The national air-sports federation supplies its member clubs by open tender. The clubs need a 7-inch FPV quadcopter: a four-rotor aircraft that the pilot flies by radio through its own camera, on long outdoor race courses and cruises.

1. Supply 2,000 aircraft a year.
2. Carry 0.4 kg: a battery of 250 g and an action camera of 150 g.
3. Give 52 N of full static thrust, 13 N from each rotor.
4. Weigh no more than 460 g without battery and action camera.
5. Fit a case 420 x 420 mm inside with propellers on, and 65 mm high with battery, action camera and video antenna off.
6. Run on the clubs' packs: four cells, 14.8 V, 30 Wh, 150 A for a few seconds, with an XT60 socket.
7. Hover for 10 minutes with the full payload.
8. Accept the clubs' stocks: 7-inch propellers with a 5 mm bore, circuit boards with M3 holes on a 30.5 mm square, analogue cameras 19 mm wide with M2 side screws, and 5.8 GHz antennas with SMA connectors.
9. Let the pilot set the camera by hand anywhere from level to 40 degrees up.
10. Report its satellite position, so that a lost aircraft can be found. The radio link is 2.4 GHz.
11. After a crash, let a club member replace a broken corner of the frame, a propeller or a motor at the field, with hand tools and no soldering. Keep the kinds of spare few.
12. Fly in dry weather from 0 to 35 °C, and land on short grass.

---

The flying mass is at most 460 + 400 = 860 g, or 8.4 N, so 52 N is six times the weight. Full thrust is therefore the frame's working load: 13 N upward at each shaft. Crashes come on top, and since I can't put a number on them, I design for quick repair.

**How far apart the rotors stand**

A 7-inch propeller sweeps 178 mm. The case allows shaft spacings up to 420 - 178 = 242 mm. Overlapping discs would save length, but one rotor working in another's wake costs hover time. At the wide end each arm reaches 171 mm from the centre, and bending grows with the cube of the free length. I choose a reach of 140 mm: the shafts stand 198 mm apart, the tips pass 20 mm from each other, and the whole sweeps 376 mm square.

**A frame that breaks one piece at a time**

A single X-shaped plate has the fewest joints, but one broken corner scraps it all and the electronics must come off. I use four separate arms, clamped between a main plate above and a clamp plate below. Each root has two M3 screws, 21.6 and 36.5 mm from the centre. Their 3.05 mm holes in the arm locate it. A foot on each root butts against its neighbour's along the aircraft's middle plane, so a sideways blow also goes into the next arm. Turning every other arm over makes one spare fit all four corners.

The flat pieces are phenolic laminate, drilled and routed from sheet: 5 mm for the arms, 2.5 mm for the two centre plates, 2 mm for the top and camera plates. It insulates under bare solder joints and doesn't screen the aerials. The arm's neck is 10 x 5 mm. At its inner end the stress is 13 x 94 / 41.7 = 29 MPa, under a third of the 100 MPa or so at which a cotton-phenolic laminate breaks. Its fatigue life must still be worked out.

Stiffness is the price. With 98.5 mm free and a modulus near 8 GPa, the arm bends 13 x 98.5³ / (3 x 8,000 x 104) = 5 mm. With 53 g of motor and propeller on it, that puts its first mode near 35 Hz, where the flight controller may feel it. Carbon laminate at about 55 GPa would bend 0.7 mm in the same outline. That change must be made before release unless flight tests show steady control.

**Turning 14.8 V into 13 N**

The disc is 0.0248 m². With 0.19 N m at 18,000 rpm the shaft power is 358 W, and a rotor efficiency of 0.55 gives (2 x 1.225 x 0.0248)^(1/3) x 197^(2/3) = 13.3 N. That needs a direct-drive motor with the right winding:

- At 1,300 rpm a volt, 18,000 rpm uses 13.8 V and leaves 1 V to push 26 A through the winding.
- At 2,400, full throttle drives the propeller past 18,000 rpm, where it already takes 48 A a motor, 191 A in all, which is more than the packs give.
- At 1,800, 10 V turns it, 4.8 V is left for losses, and 0.19 / 0.0053 = 36 A does the work. Four take 144 A.

The stator is a bought 25 x 7 mm unit. Around it run 14 magnets in a mild steel ring, which closes the magnetic circuit, with a 0.2 mm air gap. An aluminium bell carries ring and propeller. Its M5 stud is one piece with it and takes the knocks, so the bell is 7075-T6. The 0.4 mm fillet at the stud's root would hold a plain-bored propeller off its seat, so it lies sunk in a groove 0.5 mm deep. That leaves 1.3 mm of metal above the shaft's bore, or 16 mm² in shear. A nut tightened to 2 N m pulls with about 2 / (0.2 x 0.005) = 2,000 N, which makes 125 MPa; the alloy yields in shear near 290. A knock at mid-hub bends the root 4.25 / 3.75 = 1.13 times as hard as it would without the groove. Clockwise rotors get a left-hand thread, so that propeller drag tightens both kinds of nut.

The motor turns in two 684 bearings, 7 mm apart between centres. Thrust pulls the bell off its hardened shaft, and only a press fit resists. Even if tolerances leave it just 0.01 mm tight, about 90 MPa on 62 mm² at a friction of 0.1 holds 550 N. Base, bell, shaft and ring are all turned, and base and bell are then milled. The propellers are moulded in glass-filled nylon.

**One column of boards, and the pack below**

If the battery sat on top, the action camera would have to ride on the pack. I strap the pack under the clamp plate, on a 3 mm rubber pad that keeps it off the screw heads. The 20 mm strap passes through the 21 mm gap between the front and rear arm roots. Under the pack it holds a shoe, moulded in TPU, without which the cells would meet the ground. A pack of 250 g at about 2 g/cm³ fills 125 cm³, or some 100 x 36 x 35 mm, so the shoe is 100 x 36 mm, and 4 mm thick. The strap lies in a groove 2 mm deep, 1 mm clear of the ground. With the pack off, the shoe is strapped against the pad. The top plate stays free for the action camera.

Speed controller, flight controller and video transmitter stand on the inner root screws, which are already on the 30.5 mm square. Silicone grommets carry the two controllers. The column ends 30.4 mm above the main plate, so 35 mm aluminium posts leave 4.6 mm under the top plate. The speed controller gives each motor 21 A steadily and 50 A in bursts.

The camera hangs between two side plates on its M2 screws, and their friction holds the tilt. The plates are 0.04 mm taller than the posts, so the top plate clamps them.

**Aerials that stand up when the nose goes down**

A fast quadcopter flies nose-down. The tail block's roof slopes 24.5 degrees to the rear, so at that pitch the satellite receiver faces the sky and the video antenna stands upright. The block is TPU: it gives in a crash, and its 4.7 mm collars grip the 5 mm rear posts without screws. At this volume it is moulded. The control aerial lies across it.

**Wires, assembly, repair**

Three wires run along each arm under two ties and are soldered to the speed controller. Unbroken, they would have to be unsoldered for a new motor, so each has a 3.5 mm plug for 40 A. The three plugs lie bundled on the arm's neck under a third tie. Both halves of a plug must bear the same number, since two swapped wires turn a motor backwards; the numbers aren't in the model yet. Two heavy leads run from the speed controller over the capacitor to the battery plug. There is no fuse, since a blown one would drop the aircraft.

The posts go on before the arms, because the clamp plate later covers their rear screws. Then come arms, clamp plate, motors, control receiver, boards from the bottom up, camera, tail block and top plate. The leads to the tail block have loops of slack, so that it can be lifted over the posts with them plugged in. Propellers go on last.

To change a motor, I take off its propeller, cut the two outer ties, pull three plugs apart and take out four screws. The spare comes with its halves of the plugs soldered on, and with new ties.

To change an arm, I cut three ties, take out four motor screws and eight root screws, and drop the clamp plate. The motor stays on its wires. The boards and the other three arms stand loose meanwhile, since the same screws hold them.

**Check against the brief**

1. Volume: to be tested in a first batch.
2. Payload: lifted, but its fastening isn't fully shown. At full thrust the pack and its shoe pull about 16 N on the strap, whose closure needs a rated strength above that. The action camera loads the top plate to about 12 MPa, an eighth of its strength. The ties that hold it in the plate's slots have yet to be added to the parts.
3. Thrust: to be tested; 13.3 N a rotor is an estimate.
4. Mass: to be weighed. The parts sum to 450 g, of which twelve motor plugs take about 24 g and the shoe 15 g, and 10 g is little to spare on estimates.
5. Size: met, 376 mm square and 58 mm from the shoe to the antenna socket's tip.
6. Packs: not yet shown in bursts at 14.8 V, since 144 A against 150 leaves 4% on an estimated torque. The current must be measured; if it is too high, the winding needs fewer rpm a volt. A freshly charged pack gives 16.8 V, which turns the propellers faster and takes the current past 150 A, so the flight controller has yet to be set to cap the throttle at 14.8 V over the pack's voltage: 88% at 16.8 V. Steady hard flying takes 4 x 21 A at 70% duty, about 60 A, which is all that the plug is rated for steadily, so its heating is open too.
7. Hover: to be tested. Four rotors ideally need 49.7 W to lift 860 g, the most that it may weigh; over 0.55 for the rotors and 0.75 for the motors, plus 7 W of electronics, that is 127 W. From 24 usable watt-hours it gives 11 minutes.
8. Clubs' stocks: met, except for controllers with plain M3 holes. A stock propeller seats flat with or without a chamfer in its bore, because the groove sinks the stud's fillet. The grommets need controllers with 4 mm holes. For those with plain M3 holes, sixteen silicone washers have still to be put in the box, one above and one below each hole; at 1.6 mm thick they keep the column's height.
9. Tilt: met; with its screws loosened, the camera swings to 48 degrees up.
10. Position: satellite and 2.4 GHz control receivers are fitted, reception to be tested. Sending the position to the pilot has still to be set up in the flight controller.
11. Repair: met for arms and propellers, and for motors once their plugs are numbered. One arm fits every corner; propellers and motors come in two kinds each. The plugs carry the full 36 A, but they add mass and twelve joints that can shake loose; flight tests must show that the ties hold them.
12. Weather and landing: dry flight suits the open boards; heat at 35 °C is to be tested. At 0 °C a pack gives less, so hover and thrust need a test there as well. The aircraft lands on the shoe under its pack, since a cell worn or pierced through can catch fire. The strap lies sunk in the shoe, so as not to wear through and drop the pack. Landing tests must show whether 4 mm is thick enough, and a pack larger than the shoe stays bare at its edges, so the clubs must be asked for their packs' sizes before the shoe is final.

Other weak spots are mine too. The level lens stands 1.4 mm ahead of the main plate, so a branch that passes between the front propellers hits it first; the pivot must move back, or the lens get a guard. The rear blades clear the tail block by about 5 mm at rest, and by an estimated 2.7 mm with the arms bent; that needs a test at full thrust, and carbon arms if it shows less.

design.py (build123d, millimetres) builds the pieces and their assembly, and ends with product, the parts list, where each made piece names the folder of its shop programs. Its other words: bodies: what moves as one, the first standing still; joins: how the copies of a body hold; joints: a tree, each at 0 in the pose drawn; holds_by: the pair that keeps a setting, or hand, or load; flexible: thin and springy; cables: drawn only; order: each copy with the way it comes from, and how far; show: about six seconds of the product at work; in_place: wound, tied or threaded where it sits; yearly: how many are made in a year; spec: the ratings, loads, sizes and flows of such a product; drives: what moves each axis; tools: tool points with their payload; balances: it walks, flies, swims or balances. Part 1 of 2:

FILE: design.py
"""7-inch FPV quadcopter. The tail points to +x, the left side to -y."""
import math

from build123d import *


MOTOR_REACH = 140  # half the diagonal
ARM_T, CENTRE_T, PLATE_T = 5, 2.5, 2  # arms; main and clamp plate; top and camera plates
ARM_W, ROOT_W = 10, 13
ARM_BOLT = 36.5  # outer root screw, along the arm
STACK = 30.5  # M3 board pattern; its screws are also the inner root screws
M3_CLEAR, M2_CLEAR, PRESS_NUT_HOLE = 3.2, 2.2, 4.2
M3_CLOSE = 3.05  # in arms and main plate, so that the root screws are the arms' dowels
EAR_REACH, EAR_R = 41.5, 4  # the centre plates' ears over the arm roots
WAIST, WAIST_R = 17.5, 8
CENTRE_HOLE = 12
ROOT_GAP = 21  # between the front and the rear pair of arm roots, for the strap
TOE_X, TOE_R, ROOT_PLAY = 28, 2.5, 0.04  # the two roots of a pair butt on each other along the middle
LOBE_R, NOSE_AT, NOSE_R, SHAFT_RELIEF = 4.2, 12, 5, 7  # motor pad
FRONT_POST, REAR_POST = (-44.5, 16.5), (27.5, 11)
POST_D, POST_L, POST_THREAD, POST_DRILL = 5, 35, 7, 9.5
FRONT_EAR_R, REAR_EAR_R = 4.5, 4.2
TAIL_LOBE, TAIL_LOBE_R = (47, 9.5), 6.5
TAIL_SLOTS, TAIL_SLOT_Y, TAIL_SLOT = (35, 44), 10.5, (5, 2.5)
TOP_SLOT_X, TOP_SLOT = -9, (24, 6)
TOP_TIES, TOP_TIE_W = [(13.5, 5.2, 5), (-35.5, 15, 7)], 2  # x, y and length of each pair of tie slots
PAD, PAD_R = (70, 22, 3), 3  # battery pad, on the clamp plate's tongues: it keeps the pack level and off the screw heads
SHOE, SHOE_GROOVE = (100, 36, 4), (21, 2)  # under the pack, or under the pad when the pack is off; the strap lies sunk in its groove
STRAP_W, STRAP_T, STRAP_END, STRAP_SEAMS = 20, 1, 48, (25, 30)
BUCKLE_AT, BUCKLE_BARS, BUCKLE_WIRE = 39, 7, 2
TIE_W, TIE_T, TIE_HEAD = 2.5, 1, (4.7, 3.6, 4.6)
ARM_TIES = (48, 101)  # along the arm
MOTOR_PLUG, MOTOR_PLUG_X = (5, 20), 73  # diameter and length of a joined pair; its middle, along the arm
MOTOR_PLUG_AT = [(-2.55, 2.5), (0, 6.85), (2.55, 2.5)]  # across and above the arm: two side by side, and one on top of them
SLEEVE_AT, SLEEVE_L, SLEEVE_WALL = 100, 23, 0.3

# Heights above the floor
Z_CLAMP = SHOE[2] + PAD[2]
Z_ARM = Z_CLAMP + CENTRE_T
Z_MAIN = Z_ARM + ARM_T
Z_DECK = Z_MAIN + CENTRE_T
Z_TOP = Z_DECK + POST_L
Z_BUCKLE = Z_ARM + STRAP_T + BUCKLE_WIRE / 2 + 0.1

# Camera: micro size, 19 wide, M2 side screws, M12 lens
CAMERA_W, CAMERA_FRONT, CAMERA_BACK = 19, 6, 5
CAMERA_THREAD = 4.6
LENS_D, LENS_REACH = 14, 16
PIVOT_X, PIVOT_H = -34, 18.5
TILT, TILT_MOST = 20, 40  # above level: as set, and the most that is flown
TILT_FREE = (-125, 48)  # it has no stops: loosened, it swings until its lens meets the harness plug or the top plate
CHEEK_FRONT, CHEEK_BACK, CHEEK_HOLLOW = -40.5, -24.5, 3
TAB_X, TAB_L, TAB_PLAY, TAB_RELIEF = -35.5, 5, (0.05, 0.1), 0.8  # play along and across
CHEEK_NIP = 0.04  # the camera plates are taller than the posts, so that the top plate clamps them
ARC_SLOT_R, ARC_SLOT_W, ARC_SLOTS, ARC_SWEEP = 5.2, 1.7, (25, 232), 40  # where each starts; for cameras with a second screw, empty here

# Motor 2507, 1800 rpm a volt; heights from the arm's top
MOTOR_PCD = 19  # standard foot: four M3 on 19
FOOT_T, FOOT_W, FOOT_HUB = 3.5, 6.4, 13
BEARING_BORE, BEARING_D, BEARING_W, INNER_RING_D = 4, 9, 4, 5.6  # 684
LOWER_BEARING, TUBE_TOP, LAND_D, BEARING_SEAT = 0.5, 11.5, 7.8, 8.99  # the seats are N7
STATOR_D, STATOR_H, STATOR_BORE, STATOR_Z = 25, 7, 11, 6.5
TEETH, TOOTH_W, YOKE_D, SHOE_T, SLOT_MOUTH = 12, 2, 14, 0.8, 1.5
COIL_IN, COIL_OUT, COIL_HEAD = 7.2, 11.2, 1.5
MAGNETS, MAGNET_W, AIR_GAP, GLUE = 14, 4.7, 0.2, 0.03
CAGE_D, MAGNET_PLAY = 28.3, 0.1  # teeth on the bell's spigot space the magnets
BELL_D, RING_BORE, RING_Z, RING_H = 30.5, 28.7, 5.5, 9.5
RIM_T, RIM_W, SPIGOT_BORE = 0.8, 2, 26.4
SPOKE_KNEE, STUD_DIMPLE = (12.3, 17), 1.8  # radius and height where the spokes step down to the flat rim; the centre hole in the stud's tip
SEAT_Z, SEAT_D = 20, 10
STUD_D, STUD_PITCH, STUD_PLAIN, STUD_L, STUD_FILLET = 5, 0.8, 6, 15, 0.4  # M5 propeller stud, solid
STUD_GROOVE = (0.6, 0.5)  # width and depth: it sinks the stud's fillet below the propeller's seat
SPOKE_PAIRS, SPOKE_W, VENT_W, VENT_IN, VENT_OUT, VENT_CORNER = 5, 1.3, 3.6, 5.7, 13.1, 1.3
BELL_FLOOR, BELL_STEP, FLOOR_D = 15.5, 14.6, 23.2  # the hollow over the coils
BOSS_Z, BOSS_D = 12, 10  # the boss that takes the shaft dips into the stator's bore
PIN_D, PIN_L, PIN_REAMED, PIN_DRILLED = 4, 5.5, 5.7, 6.2  # the shaft's end in it stops well under the stud
PIN_PRESS, PRESS = 0.03, 0.03  # interference of the shaft's end and of the ring's spigot
JOURNAL_D, END_PLAY = 3.995, 0.1  # a push fit, ground h6: 0.012 loose to 0.003 tight in a 684; the end screw seats on the shaft, never on the bearings
END_THREAD, END_DRILL, WASHER_D, WASHER_T = 4.5, 6.5, 5, 0.3  # M2 in the shaft's foot
LEAD_IN = 0.3
RING_TOP = RING_Z + RING_H
SPIGOT_Z = STATOR_Z + STATOR_H
SHAFT_FOOT = LOWER_BEARING - END_PLAY

# Propeller 7 x 4 x 3: bore for an M5 stud
BLADES, HUB_D, HUB_T, HUB_BORE, HUB_CHAMFER = 3, 13, 7.5, 5.05, 0.5
TRAILING_EDGE = 0.5  # a land, square to the blade, so that the mould has no feather edge
CAMBER, HUB_DRAFT = 0.03, 0.7
BLADE_ROWS = [  # radius, leading edge, trailing edge, height of the middle, blade angle, thickness
    (4, 4.2, -3.8, 3.75, 33, 2.8), (12, 7.4, -5.6, 4.2, 32, 2.5), (21, 9.3, -7.7, 4.5, 29, 2.2), (31, 9.4, -8.6, 4.8, 25, 1.9),
    (42, 8.8, -8.4, 5, 20.5, 1.7), (53, 7.8, -7.6, 5.2, 17, 1.5), (64, 6.7, -6.5, 5.3, 14, 1.3), (75, 5.2, -5.1, 5.4, 12, 1.1),
    (84, 3.6, -3.6, 5.5, 10.5, 1), (88.9, 1.6, -2.4, 5.5, 10, 0.9)]
HUB_POCKETS, POCKET_R, POCKET_D, POCKET_DEEP = 6, 4.5, 1.8, 5.4  # cored from below
NUT_AF, NUT_FLANGE, NUT_HEX, NUT_H = 8, 11.8, 5, 7  # DIN 6926 M5
ROTORS = {  # the arm's heading, the hand (1: anticlockwise from above), the heading of a blade
    "rear right": (45, -1, 46), "front right": (135, 1, 47), "front left": (225, -1, 45), "rear left": (315, 1, 76)}

# Board stack
BOARD, BOARD_R, BOARD_T, BOARD_HOLE = 37.5, 3.5, 1.6, 4
ESC_W, ESC_PAD_ROW, ESC_TAB = 40, 26, (21.5, 19)  # width over the motor pads, their row's length, the battery tab's end and width
PHASE_PITCH, PHASE_Y = 4.3, 18
PRESS_NUT_H, GROMMET_D, GROMMET_LIP, SPACER_L, STANDOFF_L = 1.5, 6, 1.6, 5, 10
VTX_T, SHIELD, SHIELD_RIBS, SHIELD_RIB_PITCH = 1, (24, 24, 3), 4, 5
Z_ESC = Z_DECK + PRESS_NUT_H + GROMMET_LIP
Z_SPACER = Z_ESC + BOARD_T + GROMMET_LIP
Z_FC = Z_SPACER + SPACER_L + GROMMET_LIP
Z_STANDOFF = Z_FC + BOARD_T + GROMMET_LIP
Z_VTX = Z_STANDOFF + STANDOFF_L
SOCKET_DEEP, SOCKET_H, PLUG_OUT = 4.25, 2.9, 2  # JST SH, 1 mm pitch
SOCKETS = {  # poles, mouth x and y, the board's face, 1 on top or -1 underneath; only leads of one voltage and pin-out share a size
    "esc": (8, -16.8, 0, Z_ESC + BOARD_T, 1), "harness": (8, -16.8, 0, Z_FC, -1),
    "camera": (3, -17.5, 5.5, Z_FC + BOARD_T, 1), "video": (5, -17.5, -5.5, Z_FC + BOARD_T, 1),
    "satellite": (4, 17.5, -5, Z_FC + BOARD_T, 1), "control": (4, 17.5, 5, Z_FC + BOARD_T, 1),
    "transmitter": (5, -17.5, -5.5, Z_VTX + VTX_T, 1)}
VOLTS = 14.8  # four cells
HARNESS = ("VBAT", "GND", "MOTOR1", "MOTOR2", "MOTOR3", "MOTOR4", "CURRENT", "GND")
USB_X, USB = 1.5, (7.5, 5.3, 2.5)  # micro B, mouth at the board's left edge
CAN_D, CAN_L, CAN_X, CAN_LEG_D, CAN_LEG_L, CAN_LEG_PITCH = 10, 20, 28, 0.6, 9.5, 5  # capacitor, with its legs cut short
RECEIVER, RECEIVER_X, TAPE = (19, 34, 1), 48.5, (10, 18, 2)
RECEIVER_PADS_X = 52  # its lead is soldered on before it is fitted, and rises through the tail's open notch
UFL_AT, UFL_D, UFL_H, UFL_TAIL = (56, -5.5), 2, 1.25, 3  # U.FL socket for its aerial
Z_RECEIVER = Z_MAIN - TAPE[2] - RECEIVER[2]

# Tail block, elastic: sizes in the frame of its roof, from the antenna's foot
ROOF_AT, ROOF_SLOPE = (44, Z_TOP - 1.7), 24.5
TAIL_FLANK = [(31.5, 11.4), (16, 13), (-11, 13)]  # half its plan at the crease: the stern draws in, away from the blades
TAIL_CREASE, TAIL_FACET, TAIL_R, TAIL_BLEND = 4, 27, 3, 1  # depth of the crease, slant of the facets above it, corners, the roof's edge
TAIL_KEEL = [(33, -10.5), (15, -15), (8, -7.5), (1.5, -7.5), (-6.9, -13), (-11.9, -3)]
COLLAR_D, COLLAR_L, COLLAR_BORE = 8.4, 13, 4.7
WEB_END, WEB_T, WEB_H, TAIL_DRAFT = (34, 9.5), 4.4, 10, 1
GPS_X, GPS_W, GPS_H, GPS_WINDOW, GPS_LEDGE = 19.3, 18, 6, 16, 1.2
BEAD, BEAD_L, BEAD_RAMP = 0.6, 10, 1.5  # how far each reaches under the receiver
SMA_HOLE, SMA_THREAD, SMA_PITCH, SMA_AF, SMA_WALL = 6.5, 6.35, 0.706, 8, 2.4  # SMA, 1/4-36
TAIL_ROOMS = [  # from, to, width, depth of the ceiling: a channel that keys the socket's hexagon, coring, a way for the leads
    (-14, 5.2, SMA_AF + 0.2, SMA_WALL), (-5, 6, 18, 4.6), (0, 13, 12, GPS_LEDGE + GPS_H + 0.3)]
SMA_NUT_H, SMA_STUD, SMA_PLUG_Z, SMA_PLUG_H = 1.6, 7, 2.4, 7.5
WHISKER_AT, WHISKER_D = (15.5, -11.5), 2  # seats for the control receiver's aerial
AERIAL_L, AERIAL_D, AERIAL_HUB = 25, 2.1, 3
BOOT_END, STEM_D, CAP_Z, CAP_D, CAP_H = 26, 4, 127.5, 16, 17
CAP_TOP_D, CAP_DISH_D, CAP_SEAM = 14.5, 11, 3.5

# Battery plug: XT60 male
XT60, XT60_PITCH, XT60_PIN, SOLDER_CUP, SHEATH_L = (16, 15.6, 8.2), 7.2, 3.5, 2, 10
XT60_AT, XT60_HEADING, XT60_COLLAR = (132, -8), -19, (2, 0.4)  # the collar's length, and how far it stands out
LEAD_D, LEAD_Y, PHASE_D, SIGNAL_D, COAX_D, AERIAL_COAX_D = 4, 6.5, 1.8, 0.7, 1.4, 1.1
SADDLE_Y = 4.8  # between the rear posts the battery leads lie on the capacitor's shoulders

UP = (Align.CENTER, Align.CENTER, Align.MIN)
DOWN = (Align.CENTER, Align.CENTER, Align.MAX)
AHEAD = (Align.MIN, Align.CENTER, Align.CENTER)
ROOF = Pos(ROOF_AT[0], 0, ROOF_AT[1]) * Rot(0, ROOF_SLOPE, 0)
UNDER_TOP_PLATE = Plane(ROOF.inverse() * Pos(0, 0, Z_TOP))  # square to the posts, as the tail block sees it
STACK_HOLES = [(x * STACK / 2, y * STACK / 2) for x, y in ((1, 1), (-1, 1), (-1, -1), (1, -1))]
POSTS = [(x, side * y) for x, y in (FRONT_POST, REAR_POST) for side in (-1, 1)]
TAB_SLOTS = [(TAB_X, side * (CAMERA_W + PLATE_T) / 2) for side in (-1, 1)]


def turned(x, y, angle):
    c, s = math.cos(math.radians(angle)), math.sin(math.radians(angle))
    return x * c - y * s, x * s + y * c


def outline(rounds):
    """A face bounded, anticlockwise, by arcs (x, y, r) and the tangents between them; a negative r is a hollow."""
    normals = []
    for (x0, y0, r0), (x1, y1, r1) in zip(rounds, rounds[1:] + rounds[:1]):
        angle = math.atan2(y1 - y0, x1 - x0) - math.acos((r0 - r1) / math.hypot(x1 - x0, y1 - y0))
        normals.append(Vector(math.cos(angle), math.sin(angle)))
    edges = []
    for k, (x, y, r) in enumerate(rounds):
        before, after, (x1, y1, r1) = normals[k - 1], normals[k], rounds[(k + 1) % len(rounds)]
        start, end = Vector(x, y) + before * r, Vector(x, y) + after * r
        edges += [Edge.make_tangent_arc(start, Vector(-before.Y, before.X), end), Edge.make_line(end, Vector(x1, y1) + after * r1)]
    return Face(Wire(edges))


def both_sides(half):
    """The rounds of a symmetric outline, from those of its +y half."""
    return half + [(x, -y, r) for x, y, r in reversed(half) if y]


def ear(heading):
    return [(*turned(EAR_REACH - EAR_R, side * (ROOT_W / 2 - EAR_R), heading), EAR_R) for side in (-1, 1)]


def waist(heading):
    across = WAIST + WAIST_R - (ROOT_W / 2 + WAIST_R) * math.sqrt(2)
    return [(*turned(WAIST + WAIST_R, side * across, heading), -WAIST_R) for side in (-1, 1)]


def tab_slots():
    """The corners are relieved to the sides, so that the ends stay flat and bear on the tab."""
    length, width = TAB_L + TAB_PLAY[0], PLATE_T + TAB_PLAY[1]
    with Locations(*TAB_SLOTS):
        Rectangle(length, width, mode=Mode.SUBTRACT)
        with GridLocations(length - 2 * TAB_RELIEF, width, 2, 2):
            Circle(TAB_RELIEF, mode=Mode.SUBTRACT)


def make_arm():
    """Along +x from the frame's centre. Its foot reaches to the aircraft's middle plane, round the head of the rear post's screw."""
    lobe, heel = MOTOR_PCD / 2 * math.sqrt(0.5), ROOT_GAP / 2 + 2
    side, post = ROOT_W / 2 - 2, turned(*REAR_POST, -45)
    flank = [(MOTOR_REACH + lobe, lobe, LOBE_R), (MOTOR_REACH, 14, -5), (MOTOR_REACH - lobe, lobe, LOBE_R),
             (MOTOR_REACH - 19.5, ARM_W / 2 + 12, -12), (46, ARM_W / 2 + 10, -10), (38, ROOT_W / 2 - 5, 5)]
    foot = [(heel * math.sqrt(2) + side, side, 2), (*turned(heel, 2 + ROOT_PLAY / 2, -45), 2),
            (*turned(TOE_X, TOE_R + ROOT_PLAY / 2, -45), TOE_R), (*post, post[1] + ROOT_W / 2)]
    with BuildPart() as arm:
        with BuildSketch():
            add(outline([(MOTOR_REACH + NOSE_AT, 0, NOSE_R), *flank, *foot, *[(x, -y, r) for x, y, r in reversed(flank)]]))
            with Locations((MOTOR_REACH + NOSE_AT, 0)):
                SlotOverall(4.5, 2.2, rotation=90, mode=Mode.SUBTRACT)
        extrude(amount=ARM_T)
        with Locations((STACK * math.sqrt(0.5), 0), (ARM_BOLT, 0)):
            Hole(M3_CLOSE / 2)
        with Locations((MOTOR_REACH, 0)):
            Hole(SHAFT_RELIEF / 2)
            with PolarLocations(MOTOR_PCD / 2, 4, 45):
                Hole(M3_CLEAR / 2)
    return arm.part


def make_main_plate():
    tail_side, nose_side = TAIL_LOBE[1] + TAIL_LOBE_R, FRONT_POST[1] + FRONT_EAR_R
    with BuildPart() as plate:
        with BuildSketch():
            add(outline(both_sides([
                (53.5, 0, -4), (*TAIL_LOBE, TAIL_LOBE_R), (30, tail_side + 2, -2), *ear(45), *waist(90), *ear(135),
                (-34.3, nose_side + 2, -2), (*FRONT_POST, FRONT_EAR_R), (-45, 8, -3)])))
            with Locations(*[(x, side * TAIL_SLOT_Y) for x in TAIL_SLOTS for side in (-1, 1)]):
                SlotOverall(*TAIL_SLOT, mode=Mode.SUBTRACT)
            tab_slots()
        extrude(amount=CENTRE_T)
        Hole(CENTRE_HOLE / 2)
        with Locations(*STACK_HOLES):
            Hole(PRESS_NUT_HOLE / 2)
        with Locations(*POSTS):
            Hole(M3_CLEAR / 2)
        with PolarLocations(ARM_BOLT, 4, 45):
            Hole(M3_CLOSE / 2)
    return plate.part


def make_clamp_plate():
    """Four ears under the arm roots, and a tongue fore and aft for the battery."""
    end, side, r = PAD[0] / 2 - PAD_R, PAD[1] / 2, 2
    crotch = side + r + (ROOT_W / 2 + r) * math.sqrt(2)
    with BuildPart() as plate:
        with BuildSketch():
            add(outline(both_sides([(end, side - PAD_R, PAD_R), (crotch, side + r, -r), *ear(45), *waist(90), *ear(135),
                                    (-crotch, side + r, -r), (-end, side - PAD_R, PAD_R)])))
        extrude(amount=CENTRE_T)
        with Locations(*STACK_HOLES):
            Hole(M3_CLEAR / 2)
        with PolarLocations(ARM_BOLT, 4, 45):
            Hole(M3_CLEAR / 2)
    return plate.part


def make_top_plate():
    with BuildPart() as plate:
        with BuildSketch():
            add(outline(both_sides([(23, 4.6, -2), (*REAR_POST, REAR_EAR_R), (2, 133.6, -120), (*FRONT_POST, FRONT_EAR_R), (-43.5, 6, -3)])))
            with Locations((TOP_SLOT_X, 0)):
                SlotOverall(*TOP_SLOT, mode=Mode.SUBTRACT)
            for x, y, length in TOP_TIES:
                with Locations((x, y), (x, -y)):
                    SlotOverall(length, TOP_TIE_W, mode=Mode.SUBTRACT)
            tab_slots()
        extrude(amount=PLATE_T)
        with Locations(*POSTS):
            Hole(M3_CLEAR / 2)
    return plate.part


def make_camera_plate():
    """Lying flat: x as in the aircraft, y up from the main plate."""
    front, back, top, r = TAB_X - TAB_L / 2, TAB_X + TAB_L / 2, POST_L + CHEEK_NIP, 0.5
    with BuildPart() as plate:
        with BuildSketch():
            with BuildLine():
                ThreePointArc((CHEEK_BACK, r), (CHEEK_BACK - CHEEK_HOLLOW, top / 2), (CHEEK_BACK, top - r))
                Polyline((CHEEK_BACK, top - r), (CHEEK_BACK - r, top), (CHEEK_FRONT, top), (CHEEK_FRONT, 0), (CHEEK_BACK - r, 0), (CHEEK_BACK, r))
            make_face()
            with Locations((TAB_X, top / 2)):
                RectangleRounded(TAB_L, POST_L + 2 * PLATE_T, r)
            # Reliefs at the tabs' roots let the shoulders seat
            with Locations(*[(x, y) for x in (front - TAB_RELIEF, back + TAB_RELIEF) for y in (0, top)]):
                Circle(TAB_RELIEF, mode=Mode.SUBTRACT)
            with Locations((PIVOT_X, PIVOT_H)):
                for start in ARC_SLOTS:
                    SlotArc(Edge.make_circle(ARC_SLOT_R, start_angle=start, end_angle=start + ARC_SWEEP), ARC_SLOT_W, mode=Mode.SUBTRACT)
        extrude(amount=PLATE_T)
        with Locations((PIVOT_X, PIVOT_H)):
            Hole(M2_CLEAR / 2)
    return plate.part


def revolved(profile, mode=Mode.ADD):
    """Turns a profile of (radius, z) about z, into the piece being built."""
    with BuildSketch(Plane.XZ, mode=Mode.PRIVATE) as section:
        Polygon(*profile, align=None)
    revolve(section.sketch, Axis.Z, mode=mode)


def tapped(d, core, thread, drilled):
    """Profile of a blind tapped hole that runs up from z = 0."""
    return [(0, 0), (d / 2, 0), (d / 2, thread), (core / 2, thread), (core / 2, drilled), (0, drilled + 0.3 * core)]


def make_post():
    hole = tapped(3, 2.5, POST_THREAD, POST_DRILL)
    with BuildPart() as post:
        Cylinder(POST_D / 2, POST_L, align=UP)
        chamfer(post.edges().filter_by(GeomType.CIRCLE), 0.2)
        revolved(hole, Mode.SUBTRACT)
        revolved([(r, POST_L - z) for r, z in hole], Mode.SUBTRACT)
    return post.part


def make_battery_pad():
    with BuildPart() as pad:
        with BuildSketch():
            RectangleRounded(PAD[0], PAD[1], PAD_R)
        extrude(amount=PAD[2])
    return pad.part


def make_battery_shoe():
    """Its underside is z = 0, with the strap's groove across it."""
    with BuildPart() as shoe:
        with BuildSketch():
            RectangleRounded(SHOE[0], SHOE[1], PAD_R)
        extrude(amount=SHOE[2], taper=TAIL_DRAFT)
        with BuildSketch():
            Rectangle(SHOE_GROOVE[0], SHOE[1] + 2)
        extrude(amount=SHOE_GROOVE[1], taper=TAIL_DRAFT, mode=Mode.SUBTRACT)
    return shoe.part


def make_motor_base():
    """A cross of four feet under the bearing tube; the leads come in between two feet."""
    bore, seat, c = BEARING_SEAT / 2, TUBE_TOP - BEARING_W, LEAD_IN
    with BuildPart() as base:
        with BuildSketch() as foot:
            Circle(FOOT_HUB / 2 + 0.5)
            for heading in (45, 135):
                SlotCenterToCenter(MOTOR_PCD, FOOT_W, rotation=heading)
            fillet([v for v in foot.vertices() if math.hypot(v.X, v.Y) < FOOT_HUB / 2 + 1], 2.2)
        extrude(amount=FOOT_T)
        revolved([(0, FOOT_T), (FOOT_HUB / 2, FOOT_T), (FOOT_HUB / 2, STATOR_Z), (STATOR_BORE / 2 - GLUE, STATOR_Z),
                  (STATOR_BORE / 2 - GLUE, TUBE_TOP - c), (STATOR_BORE / 2 - GLUE - c, TUBE_TOP), (0, TUBE_TOP)])
        revolved([(0, 0), (bore + c, 0), (bore, c), (bore, LOWER_BEARING + BEARING_W), (LAND_D / 2, LOWER_BEARING + BEARING_W),
                  (LAND_D / 2, seat), (bore, seat), (bore, TUBE_TOP - c), (bore + c, TUBE_TOP), (0, TUBE_TOP)], Mode.SUBTRACT)
        with PolarLocations(MOTOR_PCD / 2, 4, 45):
            Hole(1.5)
    return base.part


def make_stator_core():
    with BuildPart() as core:
        with BuildSketch(Plane.XY.offset(STATOR_Z)):
            Circle(STATOR_D / 2)
            Circle(STATOR_D / 2 - SHOE_T, mode=Mode.SUBTRACT)
            with PolarLocations(STATOR_D / 2, TEETH, 180 / TEETH):
                Rectangle(4 * SHOE_T, SLOT_MOUTH, mode=Mode.SUBTRACT)
            with PolarLocations(0, TEETH):
                Rectangle((STATOR_D - SHOE_T) / 2, TOOTH_W, align=(Align.MIN, Align.CENTER))
            Circle(YOKE_D / 2)
            Circle(STATOR_BORE / 2, mode=Mode.SUBTRACT)
        extrude(amount=STATOR_H)
    return core.part


def make_winding():
    """One coil round each tooth, and the ring of links under them."""
    middle = STATOR_Z + STATOR_H / 2
    with BuildPart() as coil:
        for r in (COIL_IN, COIL_OUT):
            with BuildSketch(Plane.YZ.offset(r)):
                with Locations((0, middle)):
                    RectangleRounded(2 * r * math.tan(math.pi / TEETH) - 0.4, STATOR_H + 2 * COIL_HEAD, r / 5)
        loft()
        with Locations((0, 0, middle)):
            Box(STATOR_D, TOOTH_W, STATOR_H, mode=Mode.SUBTRACT)
    with BuildPart() as winding:
        with PolarLocations(0, TEETH):
            add(coil.part)
        low = STATOR_Z - COIL_HEAD
        revolved([(8, low - 0.6), (9.5, low - 0.6), (9.5, low + 0.4), (8, low + 0.4)])
    return winding.part


def make_magnet():
    with BuildPart() as magnet:
        with BuildSketch(Plane.XY.offset(STATOR_Z)):
            Circle(RING_BORE / 2 - GLUE)
            Circle(STATOR_D / 2 + AIR_GAP, mode=Mode.SUBTRACT)
            Rectangle(RING_BORE, MAGNET_W, align=(Align.MIN, Align.CENTER), mode=Mode.INTERSECT)
        extrude(amount=STATOR_H)
    return magnet.part


def make_rotor_ring():
    inner, outer, c = RING_BORE / 2, BELL_D / 2, LEAD_IN
    with BuildPart() as ring:
        revolved([(inner, RING_Z), (outer - c, RING_Z), (outer, RING_Z + c), (outer, RING_TOP), (inner + c, RING_TOP), (inner, RING_TOP - c)])
    return ring.part


# The bell's turned faces, as (radius, z): its top from the stud's tip outward, its spigot from the rim down
STUD_ROOT = SEAT_Z - STUD_GROOVE[1]
BELL_TOP = [(STUD_D / 2 - 0.6, SEAT_Z + STUD_L), (STUD_D / 2, SEAT_Z + STUD_L - 0.6), (STUD_D / 2, STUD_ROOT),
            (STUD_D / 2 + STUD_GROOVE[0], STUD_ROOT), (STUD_D / 2 + STUD_GROOVE[0], SEAT_Z), (SEAT_D / 2, SEAT_Z), SPOKE_KNEE,
            (BELL_D / 2 - RIM_W, RING_TOP + RIM_T), (BELL_D / 2 - LEAD_IN, RING_TOP + RIM_T), (BELL_D / 2, RING_TOP + RIM_T - LEAD_IN)]
BELL_SPIGOT = [(BELL_D / 2, RING_TOP), ((RING_BORE + PRESS) / 2, RING_TOP), ((RING_BORE + PRESS) / 2, SPIGOT_Z + LEAD_IN), (CAGE_D / 2, SPIGOT_Z), (CAGE_D / 2, BOSS_Z)]


def bell_vents():
    """Five slots, each between a pair of spokes, and five triangles between the pairs."""
    half, flank = 180 / SPOKE_PAIRS, VENT_W / 2 + SPOKE_W + VENT_CORNER
    reach, side = VENT_OUT - VENT_CORNER, VENT_W / 2 - VENT_CORNER
    slot = [(VENT_IN + VENT_W / 2, 0, VENT_W / 2), *[(math.sqrt(reach ** 2 - side ** 2), s * side, VENT_CORNER) for s in (-1, 1)]]
    x, y = turned(math.sqrt(reach ** 2 - flank ** 2), flank, -half)
    triangle = [(flank / math.sin(math.radians(half)), 0, VENT_CORNER), (x, y, VENT_CORNER), (VENT_OUT - 8, 0, 8), (x, -y, VENT_CORNER)]
    return [Rot(0, 0, (2 * k + n) * half) * outline(shape) for k in range(SPOKE_PAIRS) for n, shape in enumerate((slot, triangle))]


def make_bell():
    tip, bore, reamed, drilled = SEAT_Z + STUD_L, PIN_D / 2, BOSS_Z + PIN_REAMED, BOSS_Z + PIN_DRILLED
    with BuildPart() as bell:
        revolved([(0, tip - STUD_DIMPLE / 2), (STUD_DIMPLE / 2, tip), *BELL_TOP, *BELL_SPIGOT, (bore + LEAD_IN, BOSS_Z), (bore, BOSS_Z + LEAD_IN),
                  (bore, reamed), (bore - 0.05, reamed), (bore - 0.05, drilled), (0, drilled + 0.36 * bore)])
        fillet(bell.edges().filter_by(GeomType.CIRCLE).filter_by_position(Axis.Z, STUD_ROOT - 0.01, STUD_ROOT + 0.01).sort_by(SortBy.RADIUS)[0], STUD_FILLET)
        revolved([(BOSS_D / 2, BOSS_Z), (SPIGOT_BORE / 2, BOSS_Z), (SPIGOT_BORE / 2, BELL_STEP), (FLOOR_D / 2, BELL_STEP),
                  (FLOOR_D / 2, BELL_FLOOR), (BOSS_D / 2, BELL_FLOOR)], Mode.SUBTRACT)
        with BuildSketch(Plane.XY.offset(SPIGOT_Z)):
            with PolarLocations(SPIGOT_BORE / 2, MAGNETS):
                Rectangle(3, MAGNET_W + MAGNET_PLAY)
        extrude(amount=BOSS_Z - SPIGOT_Z, mode=Mode.SUBTRACT)
        extrude(bell_vents(), amount=SEAT_Z, dir=(0, 0, 1), mode=Mode.SUBTRACT)
    return bell.part


def make_motor_shaft():
    journal, pin, top, c = JOURNAL_D / 2, (PIN_D + PIN_PRESS) / 2, BOSS_Z + PIN_L, LEAD_IN
    with BuildPart() as shaft:
        revolved([(0, SHAFT_FOOT), (journal - c, SHAFT_FOOT), (journal, SHAFT_FOOT + c), (journal, TUBE_TOP), (INNER_RING_D / 2, TUBE_TOP),
                  (INNER_RING_D / 2, BOSS_Z), (pin, BOSS_Z), (pin, top - c), (pin - c, top), (0, top)])
        revolved([(r, SHAFT_FOOT + z) for r, z in tapped(2, 1.6, END_THREAD, END_DRILL)], Mode.SUBTRACT)
    return shaft.part


def make_bearing_ring(inside, outside):
    with BuildPart() as ring:
        Cylinder(outside / 2, BEARING_W, align=UP)
        Hole(inside / 2)
    return ring.part


def blade_line(row, hand, face):
    """Points (y, z) of a blade section from its leading edge back: face 1 is its top, -1 its underside, 0 the line from its nose to the end of its top."""
    _, lead, trail, height, angle, thick = row
    chord, slope, points = lead - trail, math.tan(math.radians(angle)), []
    fall = math.atan(slope + 4 * CAMBER)  # at the trailing edge
    land = TRAILING_EDGE / math.cos(fall)
    end = 1 - TRAILING_EDGE * math.sin(fall) / chord if face < 0 else 1  # the underside ends short, so that the land is square
    for s in (end * (k / 6) ** 2 for k in range(7)):
        middle = height + (0.5 - s) * chord * slope + CAMBER * chord * 4 * s * (1 - s)
        depth = 2.6 * math.sqrt(s) * (1 - s) * (thick - land / 3)  # a round nose, and thickest at a third of the chord
        points.append((hand * (lead - s * chord), middle + (face * depth + (face or 1) * land * s) / 2))
    return points


def hub_cores():
    taper = POCKET_DEEP * math.tan(math.radians(HUB_DRAFT))
    with BuildPart() as cores:
        with PolarLocations(POCKET_R, HUB_POCKETS):
            Cone(POCKET_D / 2, POCKET_D / 2 - taper, POCKET_DEEP, align=UP)
    return cores.part


def make_propeller(hand):
    with BuildPart() as blade:
        for row in BLADE_ROWS:
            round_nose = blade_line(row, hand, 1)[:0:-1] + blade_line(row, hand, -1)
            with BuildSketch(Plane.YZ.offset(row[0])):
                with BuildLine():
                    add(Edge.make_spline(round_nose, parameters=list(range(len(round_nose)))))
                    Line(round_nose[-1], round_nose[0])
                make_face()
        loft()
    with BuildPart() as propeller:
        rim = HUB_D / 2 - HUB_T / 2 * math.tan(math.radians(HUB_DRAFT))
        revolved([(0, 0), (rim, 0), (HUB_D / 2, HUB_T / 2), (rim, HUB_T), (0, HUB_T)])
        with PolarLocations(0, BLADES):
            add(blade.part)
        Hole(HUB_BORE / 2)
        Cone(HUB_BORE / 2 + HUB_CHAMFER, HUB_BORE / 2, HUB_CHAMFER, align=UP, mode=Mode.SUBTRACT)  # leads it onto the stud
        add(hub_cores(), mode=Mode.SUBTRACT)
    return propeller.part


def hexagon(across_flats, z, height):
    """A hexagon with chamfered corners, into the piece being built."""
    r, c = across_flats / 2, across_flats * 0.06
    with BuildPart(mode=Mode.PRIVATE) as prism:
        with BuildSketch(Plane.XY.offset(z)):
            RegularPolygon(r, 6, major_radius=False)
        extrude(amount=height)
        revolved([(0, z), (0.96 * r, z), (1.2 * r, z + c), (1.2 * r, z + height - c), (0.96 * r, z + height), (0, z + height)], Mode.INTERSECT)
    add(prism.part)


def make_propeller_nut():
    with BuildPart() as nut:
        hexagon(NUT_AF, 0, NUT_HEX)
        revolved([(0, 0), (NUT_FLANGE / 2, 0), (NUT_FLANGE / 2, 1), (3.8, 1.9), (3.8, NUT_H - 0.7), (3.2, NUT_H), (0, NUT_H)])
        Hole(STUD_D / 2)
    return nut.part


def make_button_screw(length):
    """ISO 7380 M3"""
    with BuildPart() as screw:
        with BuildSketch(Plane.XZ):
            with BuildLine():
                Polyline((1.3, 1.65), (0, 1.65), (0, -length), (1.15, -length), (1.5, 0.35 - length), (1.5, 0), (2.85, 0), (2.85, 0.25))
                RadiusArc((2.85, 0.25), (1.3, 1.65), -3)
            make_face()
        revolve(axis=Axis.Z)
        with BuildSketch(Plane.XY.offset(1.65)):
            RegularPolygon(1, 6, major_radius=False)
        extrude(amount=-1.1, mode=Mode.SUBTRACT)
    return screw.part


def make_pan_screw(length):
    """ISO 7045 M2"""
    with BuildPart() as screw:
        revolved([(0, -length), (0.75, -length), (1, 0.25 - length), (1, 0), (2, 0), (2, 0.7), (1.7, 1.25), (1.2, 1.6), (0, 1.6)])
        with Locations((0, 0, 1.6)):
            for heading in (0, 90):
                Box(2, 0.5, 0.9, rotation=(0, 0, heading), align=DOWN, mode=Mode.SUBTRACT)
    return screw.part


def make_sleeve(outside, inside, length):
    with BuildPart() as sleeve:
        Cylinder(outside / 2, length, align=UP)
        Hole(inside / 2)
    return sleeve.part


def make_lock_nut():
    """ISO 10511 M3"""
    with BuildPart() as nut:
        hexagon(5.5, 0, 2.4)
        revolved([(0, 2.4), (2.6, 2.4), (2.6, 3.5), (2.2, 4), (0, 4)])
        Hole(1.5)
    return nut.part


def make_press_nut():
    with BuildPart() as nut:
        Cylinder(3.15, PRESS_NUT_H, align=UP)
        Cylinder(PRESS_NUT_HOLE / 2, 0.9, align=DOWN)
        Hole(1.5)
    return nut.part


def make_hexagon_nut(across_flats, height, thread):
    with BuildPart() as nut:
        hexagon(across_flats, 0, height)
        Hole(thread / 2)
    return nut.part


def make_grommet():
    """The board's underside lies on z = 0."""
    lip, neck, bore = GROMMET_D / 2, BOARD_HOLE / 2, 1.55
    with BuildPart() as grommet:
        revolved([(bore, -GROMMET_LIP), (lip - 0.5, -GROMMET_LIP), (lip, 0.5 - GROMMET_LIP), (lip, 0), (neck, 0), (neck, BOARD_T), (lip, BOARD_T),
                  (lip, BOARD_T + GROMMET_LIP - 0.5), (lip - 0.5, BOARD_T + GROMMET_LIP), (bore, BOARD_T + GROMMET_LIP)])
    return grommet.part


def make_speed_controller():
    with BuildPart() as board:
        with BuildSketch() as shape:
            RectangleRounded(BOARD, BOARD, BOARD_R)
            RectangleRounded(ESC_PAD_ROW, ESC_W, 0.6)
            RectangleRounded(ESC_TAB[0], ESC_TAB[1], 1, align=(Align.MIN, Align.CENTER))
            corners = [v for v in shape.vertices() if math.isclose(abs(v.X), ESC_PAD_ROW / 2) and math.isclose(abs(v.Y), BOARD / 2)
                       or math.isclose(v.X, BOARD / 2) and math.isclose(abs(v.Y), ESC_TAB[1] / 2)]
            fillet(corners, 0.6)
        extrude(amount=BOARD_T)
        with Locations(*STACK_HOLES):
            Hole(BOARD_HOLE / 2)
    return board.part


def make_flight_controller():
    with BuildPart() as board:
        with BuildSketch():
            RectangleRounded(BOARD, BOARD, BOARD_R)
        extrude(amount=BOARD_T)
        with Locations(*STACK_HOLES):
            Hole(BOARD_HOLE / 2)
    return board.part


def make_socket(poles):
    """JST SH, side entry: the mouth is at the origin and opens to +x."""
    with BuildPart() as socket:
        Box(SOCKET_DEEP, poles + 2, SOCKET_H, align=(Align.MAX, Align.CENTER, Align.MIN))
        with Locations((0, 0, SOCKET_H / 2)):
            Box(6, poles + 0.8, 1.9, mode=Mode.SUBTRACT)
        with Locations((0, 0, SOCKET_H / 2 + 1)):
            Box(6, 1, 0.5, mode=Mode.SUBTRACT)
    return socket.part


def make_plug(poles):
    with BuildPart() as plug:
        with Locations((-3, 0, SOCKET_H / 2)):
            Box(3, poles + 0.8, 1.9, align=AHEAD)
        with Locations((-3, 0, SOCKET_H / 2 + 1)):
            Box(3, 1, 0.5, align=AHEAD)  # key
        with Locations((0, 0, SOCKET_H / 2)):
            Box(PLUG_OUT, poles + 2, 2.5, align=AHEAD)
    return plug.part


def make_usb_socket():
    """The mouth is at the origin and opens to -y."""
    w, h = USB[0] / 2, USB[2]
    with BuildPart() as socket:
        with BuildSketch(Plane.XZ):
            Polygon((0.9 - w, 0), (w - 0.9, 0), (w, 1), (w, h), (-w, h), (-w, 1), align=None)
        extrude(amount=-USB[1])
        with BuildSketch(Plane.XZ):
            Polygon((1 - w, 0.3), (w - 1, 0.3), (w - 0.3, 1.1), (w - 0.3, h - 0.3), (0.3 - w, h - 0.3), (0.3 - w, 1.1), align=None)
            with Locations((0, 1.6)):
                Rectangle(5, 0.6, mode=Mode.SUBTRACT)
        extrude(amount=-3.5, mode=Mode.SUBTRACT)
    return socket.part


def make_capacitor():
    """Along +x from its bung; the legs lie on z = 0."""
    with BuildPart() as can:
        with Locations(Plane.YZ.location * Pos(0, CAN_LEG_D / 2)):
            Cylinder(CAN_D / 2, CAN_L, align=UP)
            fillet(can.edges().filter_by(GeomType.CIRCLE), 0.6)
            with GridLocations(CAN_LEG_PITCH, 1, 2, 1):
                Cylinder(CAN_LEG_D / 2, CAN_LEG_L, align=DOWN)
    return can.part


def make_transmitter():
    with BuildPart() as board:
        with BuildSketch():
            add(outline([(*turned(x, y, heading), r) for heading in (0, 90, 180, 270) for x, y, r in
                         ((20.5, -8.5, -3), (20.5, 8.5, -3), (STACK / 2, STACK / 2, 3.5))]))
        extrude(amount=VTX_T)
        with Locations(*STACK_HOLES):
            Hole(M3_CLEAR / 2)
    return board.part


def make_transmitter_shield():
    with BuildPart() as shield:
        with BuildSketch():
            RectangleRounded(SHIELD[0], SHIELD[1], 1)
        extrude(amount=SHIELD[2])
        chamfer(shield.edges().group_by(Axis.Z)[-1], 0.3)
        with BuildSketch(Plane.XY.offset(SHIELD[2])):
            with GridLocations(SHIELD_RIB_PITCH, 1, SHIELD_RIBS, 1):
                SlotOverall(SHIELD[1] - 3, 1.2, rotation=90)
        extrude(amount=0.3, taper=40)
        with Locations((SHIELD[0] / 2 - 1, 0, 0)):
            Box(5, 3.5, SHIELD[2], align=(Align.MIN, Align.CENTER, Align.MIN))  # MMCX antenna socket
    return shield.part


def make_control_receiver():
    with BuildPart() as board:
        with BuildSketch():
            RectangleRounded(RECEIVER[0], RECEIVER[1], 1)
            with Locations(*[(TAIL_SLOTS[1] - RECEIVER_X, side * TAIL_SLOT_Y) for side in (-1, 1)]):
                SlotOverall(*TAIL_SLOT, mode=Mode.SUBTRACT)  # for its ties
        extrude(amount=RECEIVER[2])
        with Locations((0, -4), (0, 4)):
            Box(5, 5, 1, align=DOWN)  # radio and processor
        with Locations((UFL_AT[0] - RECEIVER_X, UFL_AT[1], RECEIVER[2])):
            Cylinder(UFL_D / 2, UFL_H, align=UP)
    return board.part


def make_aerial_plug():
    """U.FL; z = 0 is the board, and the lead leaves to +y."""
    with BuildPart() as plug:
        revolved([(UFL_D / 2, 0.3), (1.4, 0.3), (1.4, 2.4), (0, 2.4), (0, UFL_H), (UFL_D / 2, UFL_H)])
        with Locations((0, 0, UFL_H)):
            Box(1.6, UFL_TAIL, AERIAL_COAX_D, align=(Align.CENTER, Align.MIN, Align.MIN))
    return plug.part


def make_control_aerial():
    """Two sleeved whiskers on a hub, along y."""
    with BuildPart() as aerial:
        with Locations(Plane.XZ):
            Cylinder(AERIAL_D / 2, AERIAL_L)
            Cylinder(AERIAL_HUB / 2, AERIAL_HUB)
        fillet([e for e in aerial.edges().filter_by(GeomType.CIRCLE) if abs(e.arc_center.Y) > AERIAL_HUB], 0.6)
    return aerial.part


def make_block(length, width, height):
    with BuildPart() as block:
        Box(length, width, height, align=UP)
    return block.part


def make_camera():
    """The pivot is the y axis; the lens looks to -x."""
    with BuildPart() as camera:
        with BuildSketch(Plane.YZ.offset(-CAMERA_FRONT)):
            RectangleRounded(CAMERA_W, CAMERA_W, 2)
        extrude(amount=CAMERA_FRONT + CAMERA_BACK)
        chamfer(camera.faces().sort_by(Axis.X)[0].edges(), 1.5)
        with BuildSketch():
            Polygon((-CAMERA_FRONT, 0), (-CAMERA_FRONT, 7.2), (-8, 7.2), (-8, 6), (-11, 6), (-11, LENS_D / 2), (0.5 - LENS_REACH, LENS_D / 2),
                    (-LENS_REACH, LENS_D / 2 - 0.5), (-LENS_REACH, 5), (1 - LENS_REACH, 5), (1 - LENS_REACH, 0), align=None)
        revolve(axis=Axis.X)
        with Locations(Plane.XZ.offset(CAMERA_W / 2), Plane.XZ.reverse().offset(CAMERA_W / 2)):
            Cylinder(1, CAMERA_THREAD, align=DOWN, mode=Mode.SUBTRACT)
    return camera.part


def make_lens():
    with BuildPart() as lens:
        with BuildSketch():
            with BuildLine():
                Polyline((-LENS_REACH - 0.4, 0), (1 - LENS_REACH, 0), (1 - LENS_REACH, 5), (0.7 - LENS_REACH, 5))
                TangentArc((-LENS_REACH - 0.4, 0), (0.7 - LENS_REACH, 5), tangent=(0, 1))
            make_face()
        revolve(axis=Axis.X)
    return lens.part


def tail_rooms():
    """The satellite receiver's pocket and window, and the room for the antenna socket and the leads, which is cored along the posts."""
    w, floor, deep = GPS_W / 2, -GPS_LEDGE - GPS_H, 16
    with BuildPart() as rooms:
        with BuildSketch():
            with Locations((GPS_X, 0)):
                RectangleRounded(GPS_WINDOW, GPS_WINDOW, 1.5)
            Circle(SMA_HOLE / 2)
        extrude(amount=-SMA_WALL)
        with Locations((GPS_X, 0, -GPS_LEDGE)):
            Box(GPS_W, GPS_W, deep, align=DOWN)
        with BuildSketch(Plane.YZ.offset(GPS_X)):
            Polygon((w, floor), (w - BEAD, floor - 0.2), (w - BEAD, floor - 0.6), (w, floor - 0.6 - BEAD_RAMP), align=None)
            mirror(about=Plane.YZ)
        extrude(amount=BEAD_L / 2, both=True, mode=Mode.SUBTRACT)
        for start, end, width, ceiling in TAIL_ROOMS:
            with BuildSketch(Plane.XY.offset(-ceiling)):
                with Locations(((start + end) / 2, 0)):
                    RectangleRounded(end - start, width, 1)
            extrude(amount=deep, dir=-UNDER_TOP_PLATE.z_dir)
    return rooms.part


def make_tail_block():
    """Its roof is z = 0. Two collars sit on the rear posts."""
    with BuildPart() as block:
        with BuildSketch(Plane.XY.offset(-TAIL_CREASE)) as plan:
            Polygon(*TAIL_FLANK, *[(x, -y) for x, y in reversed(TAIL_FLANK)], align=None)
            fillet(plan.vertices().group_by(Axis.X)[1], 10 * TAIL_R)
            fillet([*plan.vertices().group_by(Axis.X)[0], *plan.vertices().group_by(Axis.X)[-1]], TAIL_R)
        extrude(amount=TAIL_CREASE, taper=TAIL_FACET)
        fillet(block.faces().sort_by(Axis.Z)[-1].edges(), TAIL_BLEND)
        extrude(plan.sketch, amount=-12, taper=TAIL_DRAFT)
        with BuildSketch(Plane.XZ):
            with BuildLine():
                FilletPolyline(*TAIL_KEEL, radius=TAIL_R)
                Polyline(TAIL_KEEL[-1], (TAIL_KEEL[-1][0], -20), (TAIL_KEEL[0][0], -20), TAIL_KEEL[0])
            make_face()
        extrude(amount=20, both=True, mode=Mode.SUBTRACT)
        with BuildSketch(UNDER_TOP_PLATE):
            for x, y in POSTS[2:]:
                add(outline([(x, y, WEB_T / 2), (WEB_END[0], math.copysign(WEB_END[1], y), WEB_T / 2)]))
        extrude(amount=-WEB_H, taper=TAIL_DRAFT)
        with Locations(UNDER_TOP_PLATE):
            with Locations(*POSTS[2:]):
                Cone(COLLAR_D / 2 - COLLAR_L * math.tan(math.radians(TAIL_DRAFT)), COLLAR_D / 2, COLLAR_L, align=DOWN)
                Cylinder(COLLAR_BORE / 2, COLLAR_L, align=DOWN, mode=Mode.SUBTRACT)
        add(tail_rooms(), mode=Mode.SUBTRACT)
        with Locations(Plane.XZ.location * Pos(*WHISKER_AT)):
            Hole(WHISKER_D / 2)
    return block.part


def make_satellite_receiver():
    """Board and shield under the ceramic patch; the top is z = 0."""
    with BuildPart() as unit:
        Box(GPS_W, GPS_W, GPS_H, align=DOWN)
    return unit.part


def make_patch():
    with BuildPart() as patch:
        with BuildSketch() as shape:
            Rectangle(13, 13)
            chamfer([v for v in shape.vertices() if v.X * v.Y > 0], 1.2)
        extrude(amount=0.2)
        Cone(1.5, 0.8, 0.7, align=UP)  # feed pin
    return patch.part


def make_antenna_socket():
    """Right-angle SMA bulkhead jack; z = 0 is the tail block's roof."""
    with BuildPart() as socket:
        hexagon(SMA_AF, -SMA_WALL - 2, 2)
        with Locations((0, 0, -SMA_WALL)):
            Cylinder(SMA_THREAD / 2, SMA_WALL + SMA_STUD, align=UP)
            Box(5.5, 5.5, 7.5, align=DOWN)
        with Locations(Pos(0, 0, -7.5) * Rot(0, -90, 0)):
            Cylinder(1.5, 6.5, align=UP)  # ferrule
    return socket.part


def make_antenna_plug():
    with BuildPart() as plug:
        with Locations((0, 0, SMA_PLUG_Z)):
            Cylinder(SMA_AF / 2 - 0.1, 3, align=UP)
        hexagon(SMA_AF, SMA_PLUG_Z + 2, SMA_PLUG_H - 2)
        Cylinder(SMA_THREAD / 2, SMA_STUD, align=UP, mode=Mode.SUBTRACT)
    return plug.part


def make_antenna():
    """The tapered cap has a sunk top, and a seam where it closes on its chamfered base."""
    foot, stem, cap = SMA_PLUG_Z + SMA_PLUG_H, STEM_D / 2, CAP_D / 2
    seam, top = CAP_Z + CAP_SEAM, CAP_Z + CAP_H
    with BuildPart() as antenna:
        revolved([(0, foot), (3.5, foot), (3.5, foot + 5), (2.8, foot + 8), (2.8, BOOT_END - 2), (stem, BOOT_END), (stem, CAP_Z - 5), (3, CAP_Z - 4),
                  (3, CAP_Z), (cap - 2, CAP_Z), (cap, CAP_Z + 1.5), (cap, seam - 0.25), (cap - 0.25, seam), (cap, seam + 0.25),
                  (CAP_TOP_D / 2, top), (CAP_DISH_D / 2, top), (CAP_DISH_D / 2 - 0.3, top - 0.4), (0, top - 0.4)])
        fillet([e for e in antenna.edges().filter_by(GeomType.CIRCLE) if math.isclose(e.radius, CAP_TOP_D / 2)], 0.8)
    return antenna.part


def xt60_section(wall):
    """Two corners are cut off, as its key."""
    w, h = XT60[1] / 2 - wall, XT60[2] / 2 - wall
    return Polygon((w, -h), (w, h), (2.6 - w, h), (-w, h - 2.6), (-w, 2.6 - h), (2.6 - w, -h), align=None, mode=Mode.PRIVATE)


def make_battery_plug():
    """Along +x from its back."""
    with BuildPart() as plug:
        with BuildSketch(Plane.YZ):
            add(xt60_section(0))
        extrude(amount=XT60[0])
        with BuildSketch(Plane.YZ):
            add(xt60_section(-XT60_COLLAR[1]))
        extrude(amount=XT60_COLLAR[0])
        with BuildSketch(Plane.YZ.offset(XT60[0])):
            add(xt60_section(0.8))
        extrude(amount=-8, mode=Mode.SUBTRACT)
        with Locations(*[(XT60_COLLAR[0], 1, side * XT60[2] / 2) for side in (-1, 1)]):
            Box(12.5, 8, 0.6, align=AHEAD, mode=Mode.SUBTRACT)  # finger grips
        with Locations(Plane.YZ):
            with GridLocations(XT60_PITCH, 1, 2, 1):
                Hole(XT60_PIN / 2)
    return plug.part


def make_battery_pin():
    with BuildPart() as pin:
        with Locations(Plane.YZ.offset(-SOLDER_CUP)):
            Cylinder(XT60_PIN / 2, SOLDER_CUP + XT60[0] - 1, align=UP)
        fillet(pin.edges().sort_by(Axis.X)[-1], 0.8)
    return pin.part


def make_plug_sheath():
    with BuildPart() as sheath:
        for x, width, height in ((0, XT60[1] - 0.6, XT60[2] - 0.2), (-SHEATH_L, XT60[1] - 2.4, XT60[2] - 1.6)):
            with BuildSketch(Plane.YZ.offset(x)):
                RectangleRounded(width, height, 2.8)
        loft()
        with Locations(Plane.YZ.offset(-SHEATH_L)):
            with GridLocations(XT60_PITCH, 1, 2, 1):
                Hole(LEAD_D / 2 + 0.1)
    return sheath.part


def band(rounds, thickness, width):
    """A closed band round an outline in the y-z plane, into the piece being built."""
    with BuildSketch(Plane.YZ, mode=Mode.PRIVATE) as loop:
        add(outline([(y, z, r + thickness) for y, z, r in rounds]))
        add(outline(rounds), mode=Mode.SUBTRACT)
    extrude(loop.sketch, amount=width / 2, both=True)


def make_arm_tie():
    """Round the arm and its three wires; z = 0 is the arm's underside."""
    y, top = ARM_W / 2, ARM_T + SLEEVE_WALL + PHASE_D / 2
    with BuildPart() as tie:
        band([(y - 0.03, 0.03, 0.05), (y - 0.03, ARM_T - 0.03, 0.05), (PHASE_D, top, PHASE_D / 2 + SLEEVE_WALL),
              (-PHASE_D, top, PHASE_D / 2 + SLEEVE_WALL), (0.03 - y, ARM_T - 0.03, 0.05), (0.03 - y, 0.03, 0.05)], TIE_T, TIE_W)
        with Locations((0, y + 0.3, 1.5)):
            Box(*TIE_HEAD, align=(Align.CENTER, Align.MIN, Align.CENTER))
    return tie.part


def make_motor_plug():
    """Plug and socket joined, each in its heat-shrink tube, along x."""
    with BuildPart() as plug:
        with BuildSketch(Plane.YZ):
            Circle(MOTOR_PLUG[0] / 2)
        extrude(amount=MOTOR_PLUG[1] / 2, both=True)
    return plug.part


def make_plug_tie():
    """Round the arm and its three motor plugs; z = 0 is the arm's underside."""
    y = ARM_W / 2
    with BuildPart() as tie:
        band([(y - 0.03, 0.03, 0.05), *[(across, ARM_T + up, MOTOR_PLUG[0] / 2) for across, up in reversed(MOTOR_PLUG_AT)],
              (0.03 - y, 0.03, 0.05)], TIE_T, TIE_W)
        with Locations((0, y + 0.3, 1.5)):
            Box(*TIE_HEAD, align=(Align.CENTER, Align.MIN, Align.CENTER))
    return tie.part


def make_tail_tie():
    """Through the tail's slots, round the capacitor and the battery leads; z = 0 is the main plate's underside."""
    y = TAIL_SLOT_Y - TAIL_SLOT[1] / 2 - 0.03
    half = [(y, 0.03, 0.05), (y, CENTRE_T - 0.03, 0.05), (SADDLE_Y, LEAD_Z - Z_MAIN, LEAD_D / 2)]
    with BuildPart() as tie:
        band(half + [(-y, z, r) for y, z, r in reversed(half)], TIE_T, TIE_W)
        with Locations((0, 0, -0.3)):
            Box(TIE_HEAD[0], TIE_HEAD[2], TIE_HEAD[1], align=DOWN)
    return tie.part

def make_receiver_tie():
    """Down through a slot of the tail and of the receiver, and up round their edges; z = 0 is the main plate's underside."""
    inner, plate, board = TAIL_SLOT_Y + TAIL_SLOT[1] / 2 + 0.03, TAIL_LOBE[1] + TAIL_LOBE_R - 0.03, RECEIVER[1] / 2 - 0.03
    low, high = Z_RECEIVER - Z_MAIN + 0.03, CENTRE_T - 0.03
    with BuildPart() as tie:
        band([(y, z, 0.05) for y, z in ((inner, low), (board, low), (board, -TAPE[2] - 0.03), (plate, high), (inner, high))], TIE_T, TIE_W)
        with Locations((0, (inner + plate) / 2, CENTRE_T + 0.3)):
            Box(TIE_HEAD[0], TIE_HEAD[2], TIE_HEAD[1], align=UP)
    return tie.part


def make_wire_sleeve():
    """Heat-shrink tube, flat over three wires; z = 0 is the arm's top."""
    with BuildPart() as sleeve:
        band([(side * PHASE_D, SLEEVE_WALL + PHASE_D / 2, PHASE_D / 2) for side in (1, -1)], SLEEVE_WALL, SLEEVE_L)
    return sleeve.part


def make_strap():
    edge = WAIST + 1.8
    half = [(SHOE[1] / 2, SHOE_GROOVE[1] + 1, 1), (edge - 0.3, Z_CLAMP + 0.3, 0.3), (edge - 0.3, Z_ARM - 0.3, 0.3)]
    with BuildPart() as strap:
        band(half + [(-y, z, r) for y, z, r in reversed(half)], STRAP_T, STRAP_W)
        with BuildSketch(Plane.YZ):
            with Locations(((edge + STRAP_END) / 2, Z_ARM)):
                SlotOverall(STRAP_END - edge, 2 * STRAP_T)
            with Locations(*[(BUCKLE_AT + side * BUCKLE_BARS / 2, Z_BUCKLE) for side in (-1, 1)]):  # sewn eyes round the buckle's bars
                Circle(BUCKLE_WIRE / 2 + STRAP_T + 0.2)
                Circle(BUCKLE_WIRE / 2, mode=Mode.SUBTRACT)
        extrude(amount=STRAP_W / 2, both=True)
        with Locations(*[(0, y, Z_ARM + STRAP_T) for y in STRAP_SEAMS]):
            Box(STRAP_W - 2, 0.6, 0.5, mode=Mode.SUBTRACT)
    return strap.part


def make_buckle():
    with BuildPart() as buckle:
        with BuildLine() as ring:
            FilletPolyline(*[(x * (STRAP_W / 2 + 2.6), y * BUCKLE_BARS / 2) for x, y in ((1, 1), (-1, 1), (-1, -1), (1, -1))], radius=2.5, close=True)
        with BuildSketch(Plane(ring.wire() @ 0, z_dir=ring.wire() % 0)):
            Circle(BUCKLE_WIRE / 2)
        sweep(path=ring.wire())
    return buckle.part


# Places
CAN_Z = Z_ESC + BOARD_T + CAN_LEG_D / 2
LEAD_Z = CAN_Z + math.sqrt((CAN_D + LEAD_D) ** 2 / 4 - SADDLE_Y ** 2)  # the battery leads, where they lie on the capacitor
FROM_BELOW = Rot(180, 0, 0)
ARMS = [Rot(0, 0, heading) for heading, _, _ in ROTORS.values()]
ARM_SEATS = [arm * seat for arm, seat in zip(ARMS, 2 * [Pos(0, 0, Z_ARM), Pos(0, 0, Z_MAIN) * FROM_BELOW])]  # every other arm is turned over
MOTORS = [arm * Pos(MOTOR_REACH, 0, Z_MAIN) for arm in ARMS]
SPINS = [Pos(motor.position) * Rot(0, 0, blade) for motor, (_, _, blade) in zip(MOTORS, ROTORS.values())]
CLOCKWISE, ANTICLOCKWISE = SPINS[0::2], SPINS[1::2]
BEARING_SEATS = [Pos(0, 0, LOWER_BEARING), Pos(0, 0, TUBE_TOP - BEARING_W)]
PIVOT = Pos(PIVOT_X, 0, Z_DECK + PIVOT_H)
CAMERA = PIVOT * Rot(0, TILT, 0)
PLUG = Pos(*XT60_AT, XT60[2] / 2 + XT60_COLLAR[1]) * Rot(0, 0, XT60_HEADING)
SOCKET_AT = {name: Pos(x, y, z) * Rot(0, 0, 0 if x > 0 else 180) * Rot(0 if side > 0 else 180, 0, 0) for name, (_, x, y, z, side) in SOCKETS.items()}
CHEEKS = [PIVOT * Rot(angle, 0, 0) * Pos(0, 0, CAMERA_W / 2 + PLATE_T) for angle in (90, -90)]
AERIAL = ROOF * Pos(WHISKER_AT[0], 0, WHISKER_AT[1])
AERIAL_PLUG = Pos(*UFL_AT, Z_RECEIVER + RECEIVER[2])


def sockets(poles):
    return [SOCKET_AT[name] for name, row in SOCKETS.items() if row[0] == poles]


def copies(piece, places):
    return [place * piece for place in places]


def on_stack(*heights):
    return [Pos(x, y, z) for z in heights for x, y in STACK_HOLES]


if __name__ == "__main__":
    bell, nut, short_screw = make_bell(), make_propeller_nut(), make_button_screw(8)
    assembly = Compound(children=[
        Pos(0, 0, Z_MAIN) * make_main_plate(),  # Main plate-1
        Pos(0, 0, Z_CLAMP) * make_clamp_plate(),  # Clamp plate-1
        Pos(0, 0, Z_TOP) * make_top_plate(),  # Top plate-1
        *copies(make_arm(), ARM_SEATS),  # Arm
        *copies(make_camera_plate(), [Pos(0, y + PLATE_T / 2, Z_DECK) * Rot(90, 0, 0) for _, y in TAB_SLOTS]),  # Camera plate
        *copies(make_post(), [Pos(x, y, Z_DECK) for x, y in POSTS]),  # Post
        *copies(short_screw, [Pos(x, y, Z_MAIN) * FROM_BELOW for x, y in POSTS] + [Pos(x, y, Z_TOP + PLATE_T) for x, y in POSTS]),  # Post screw
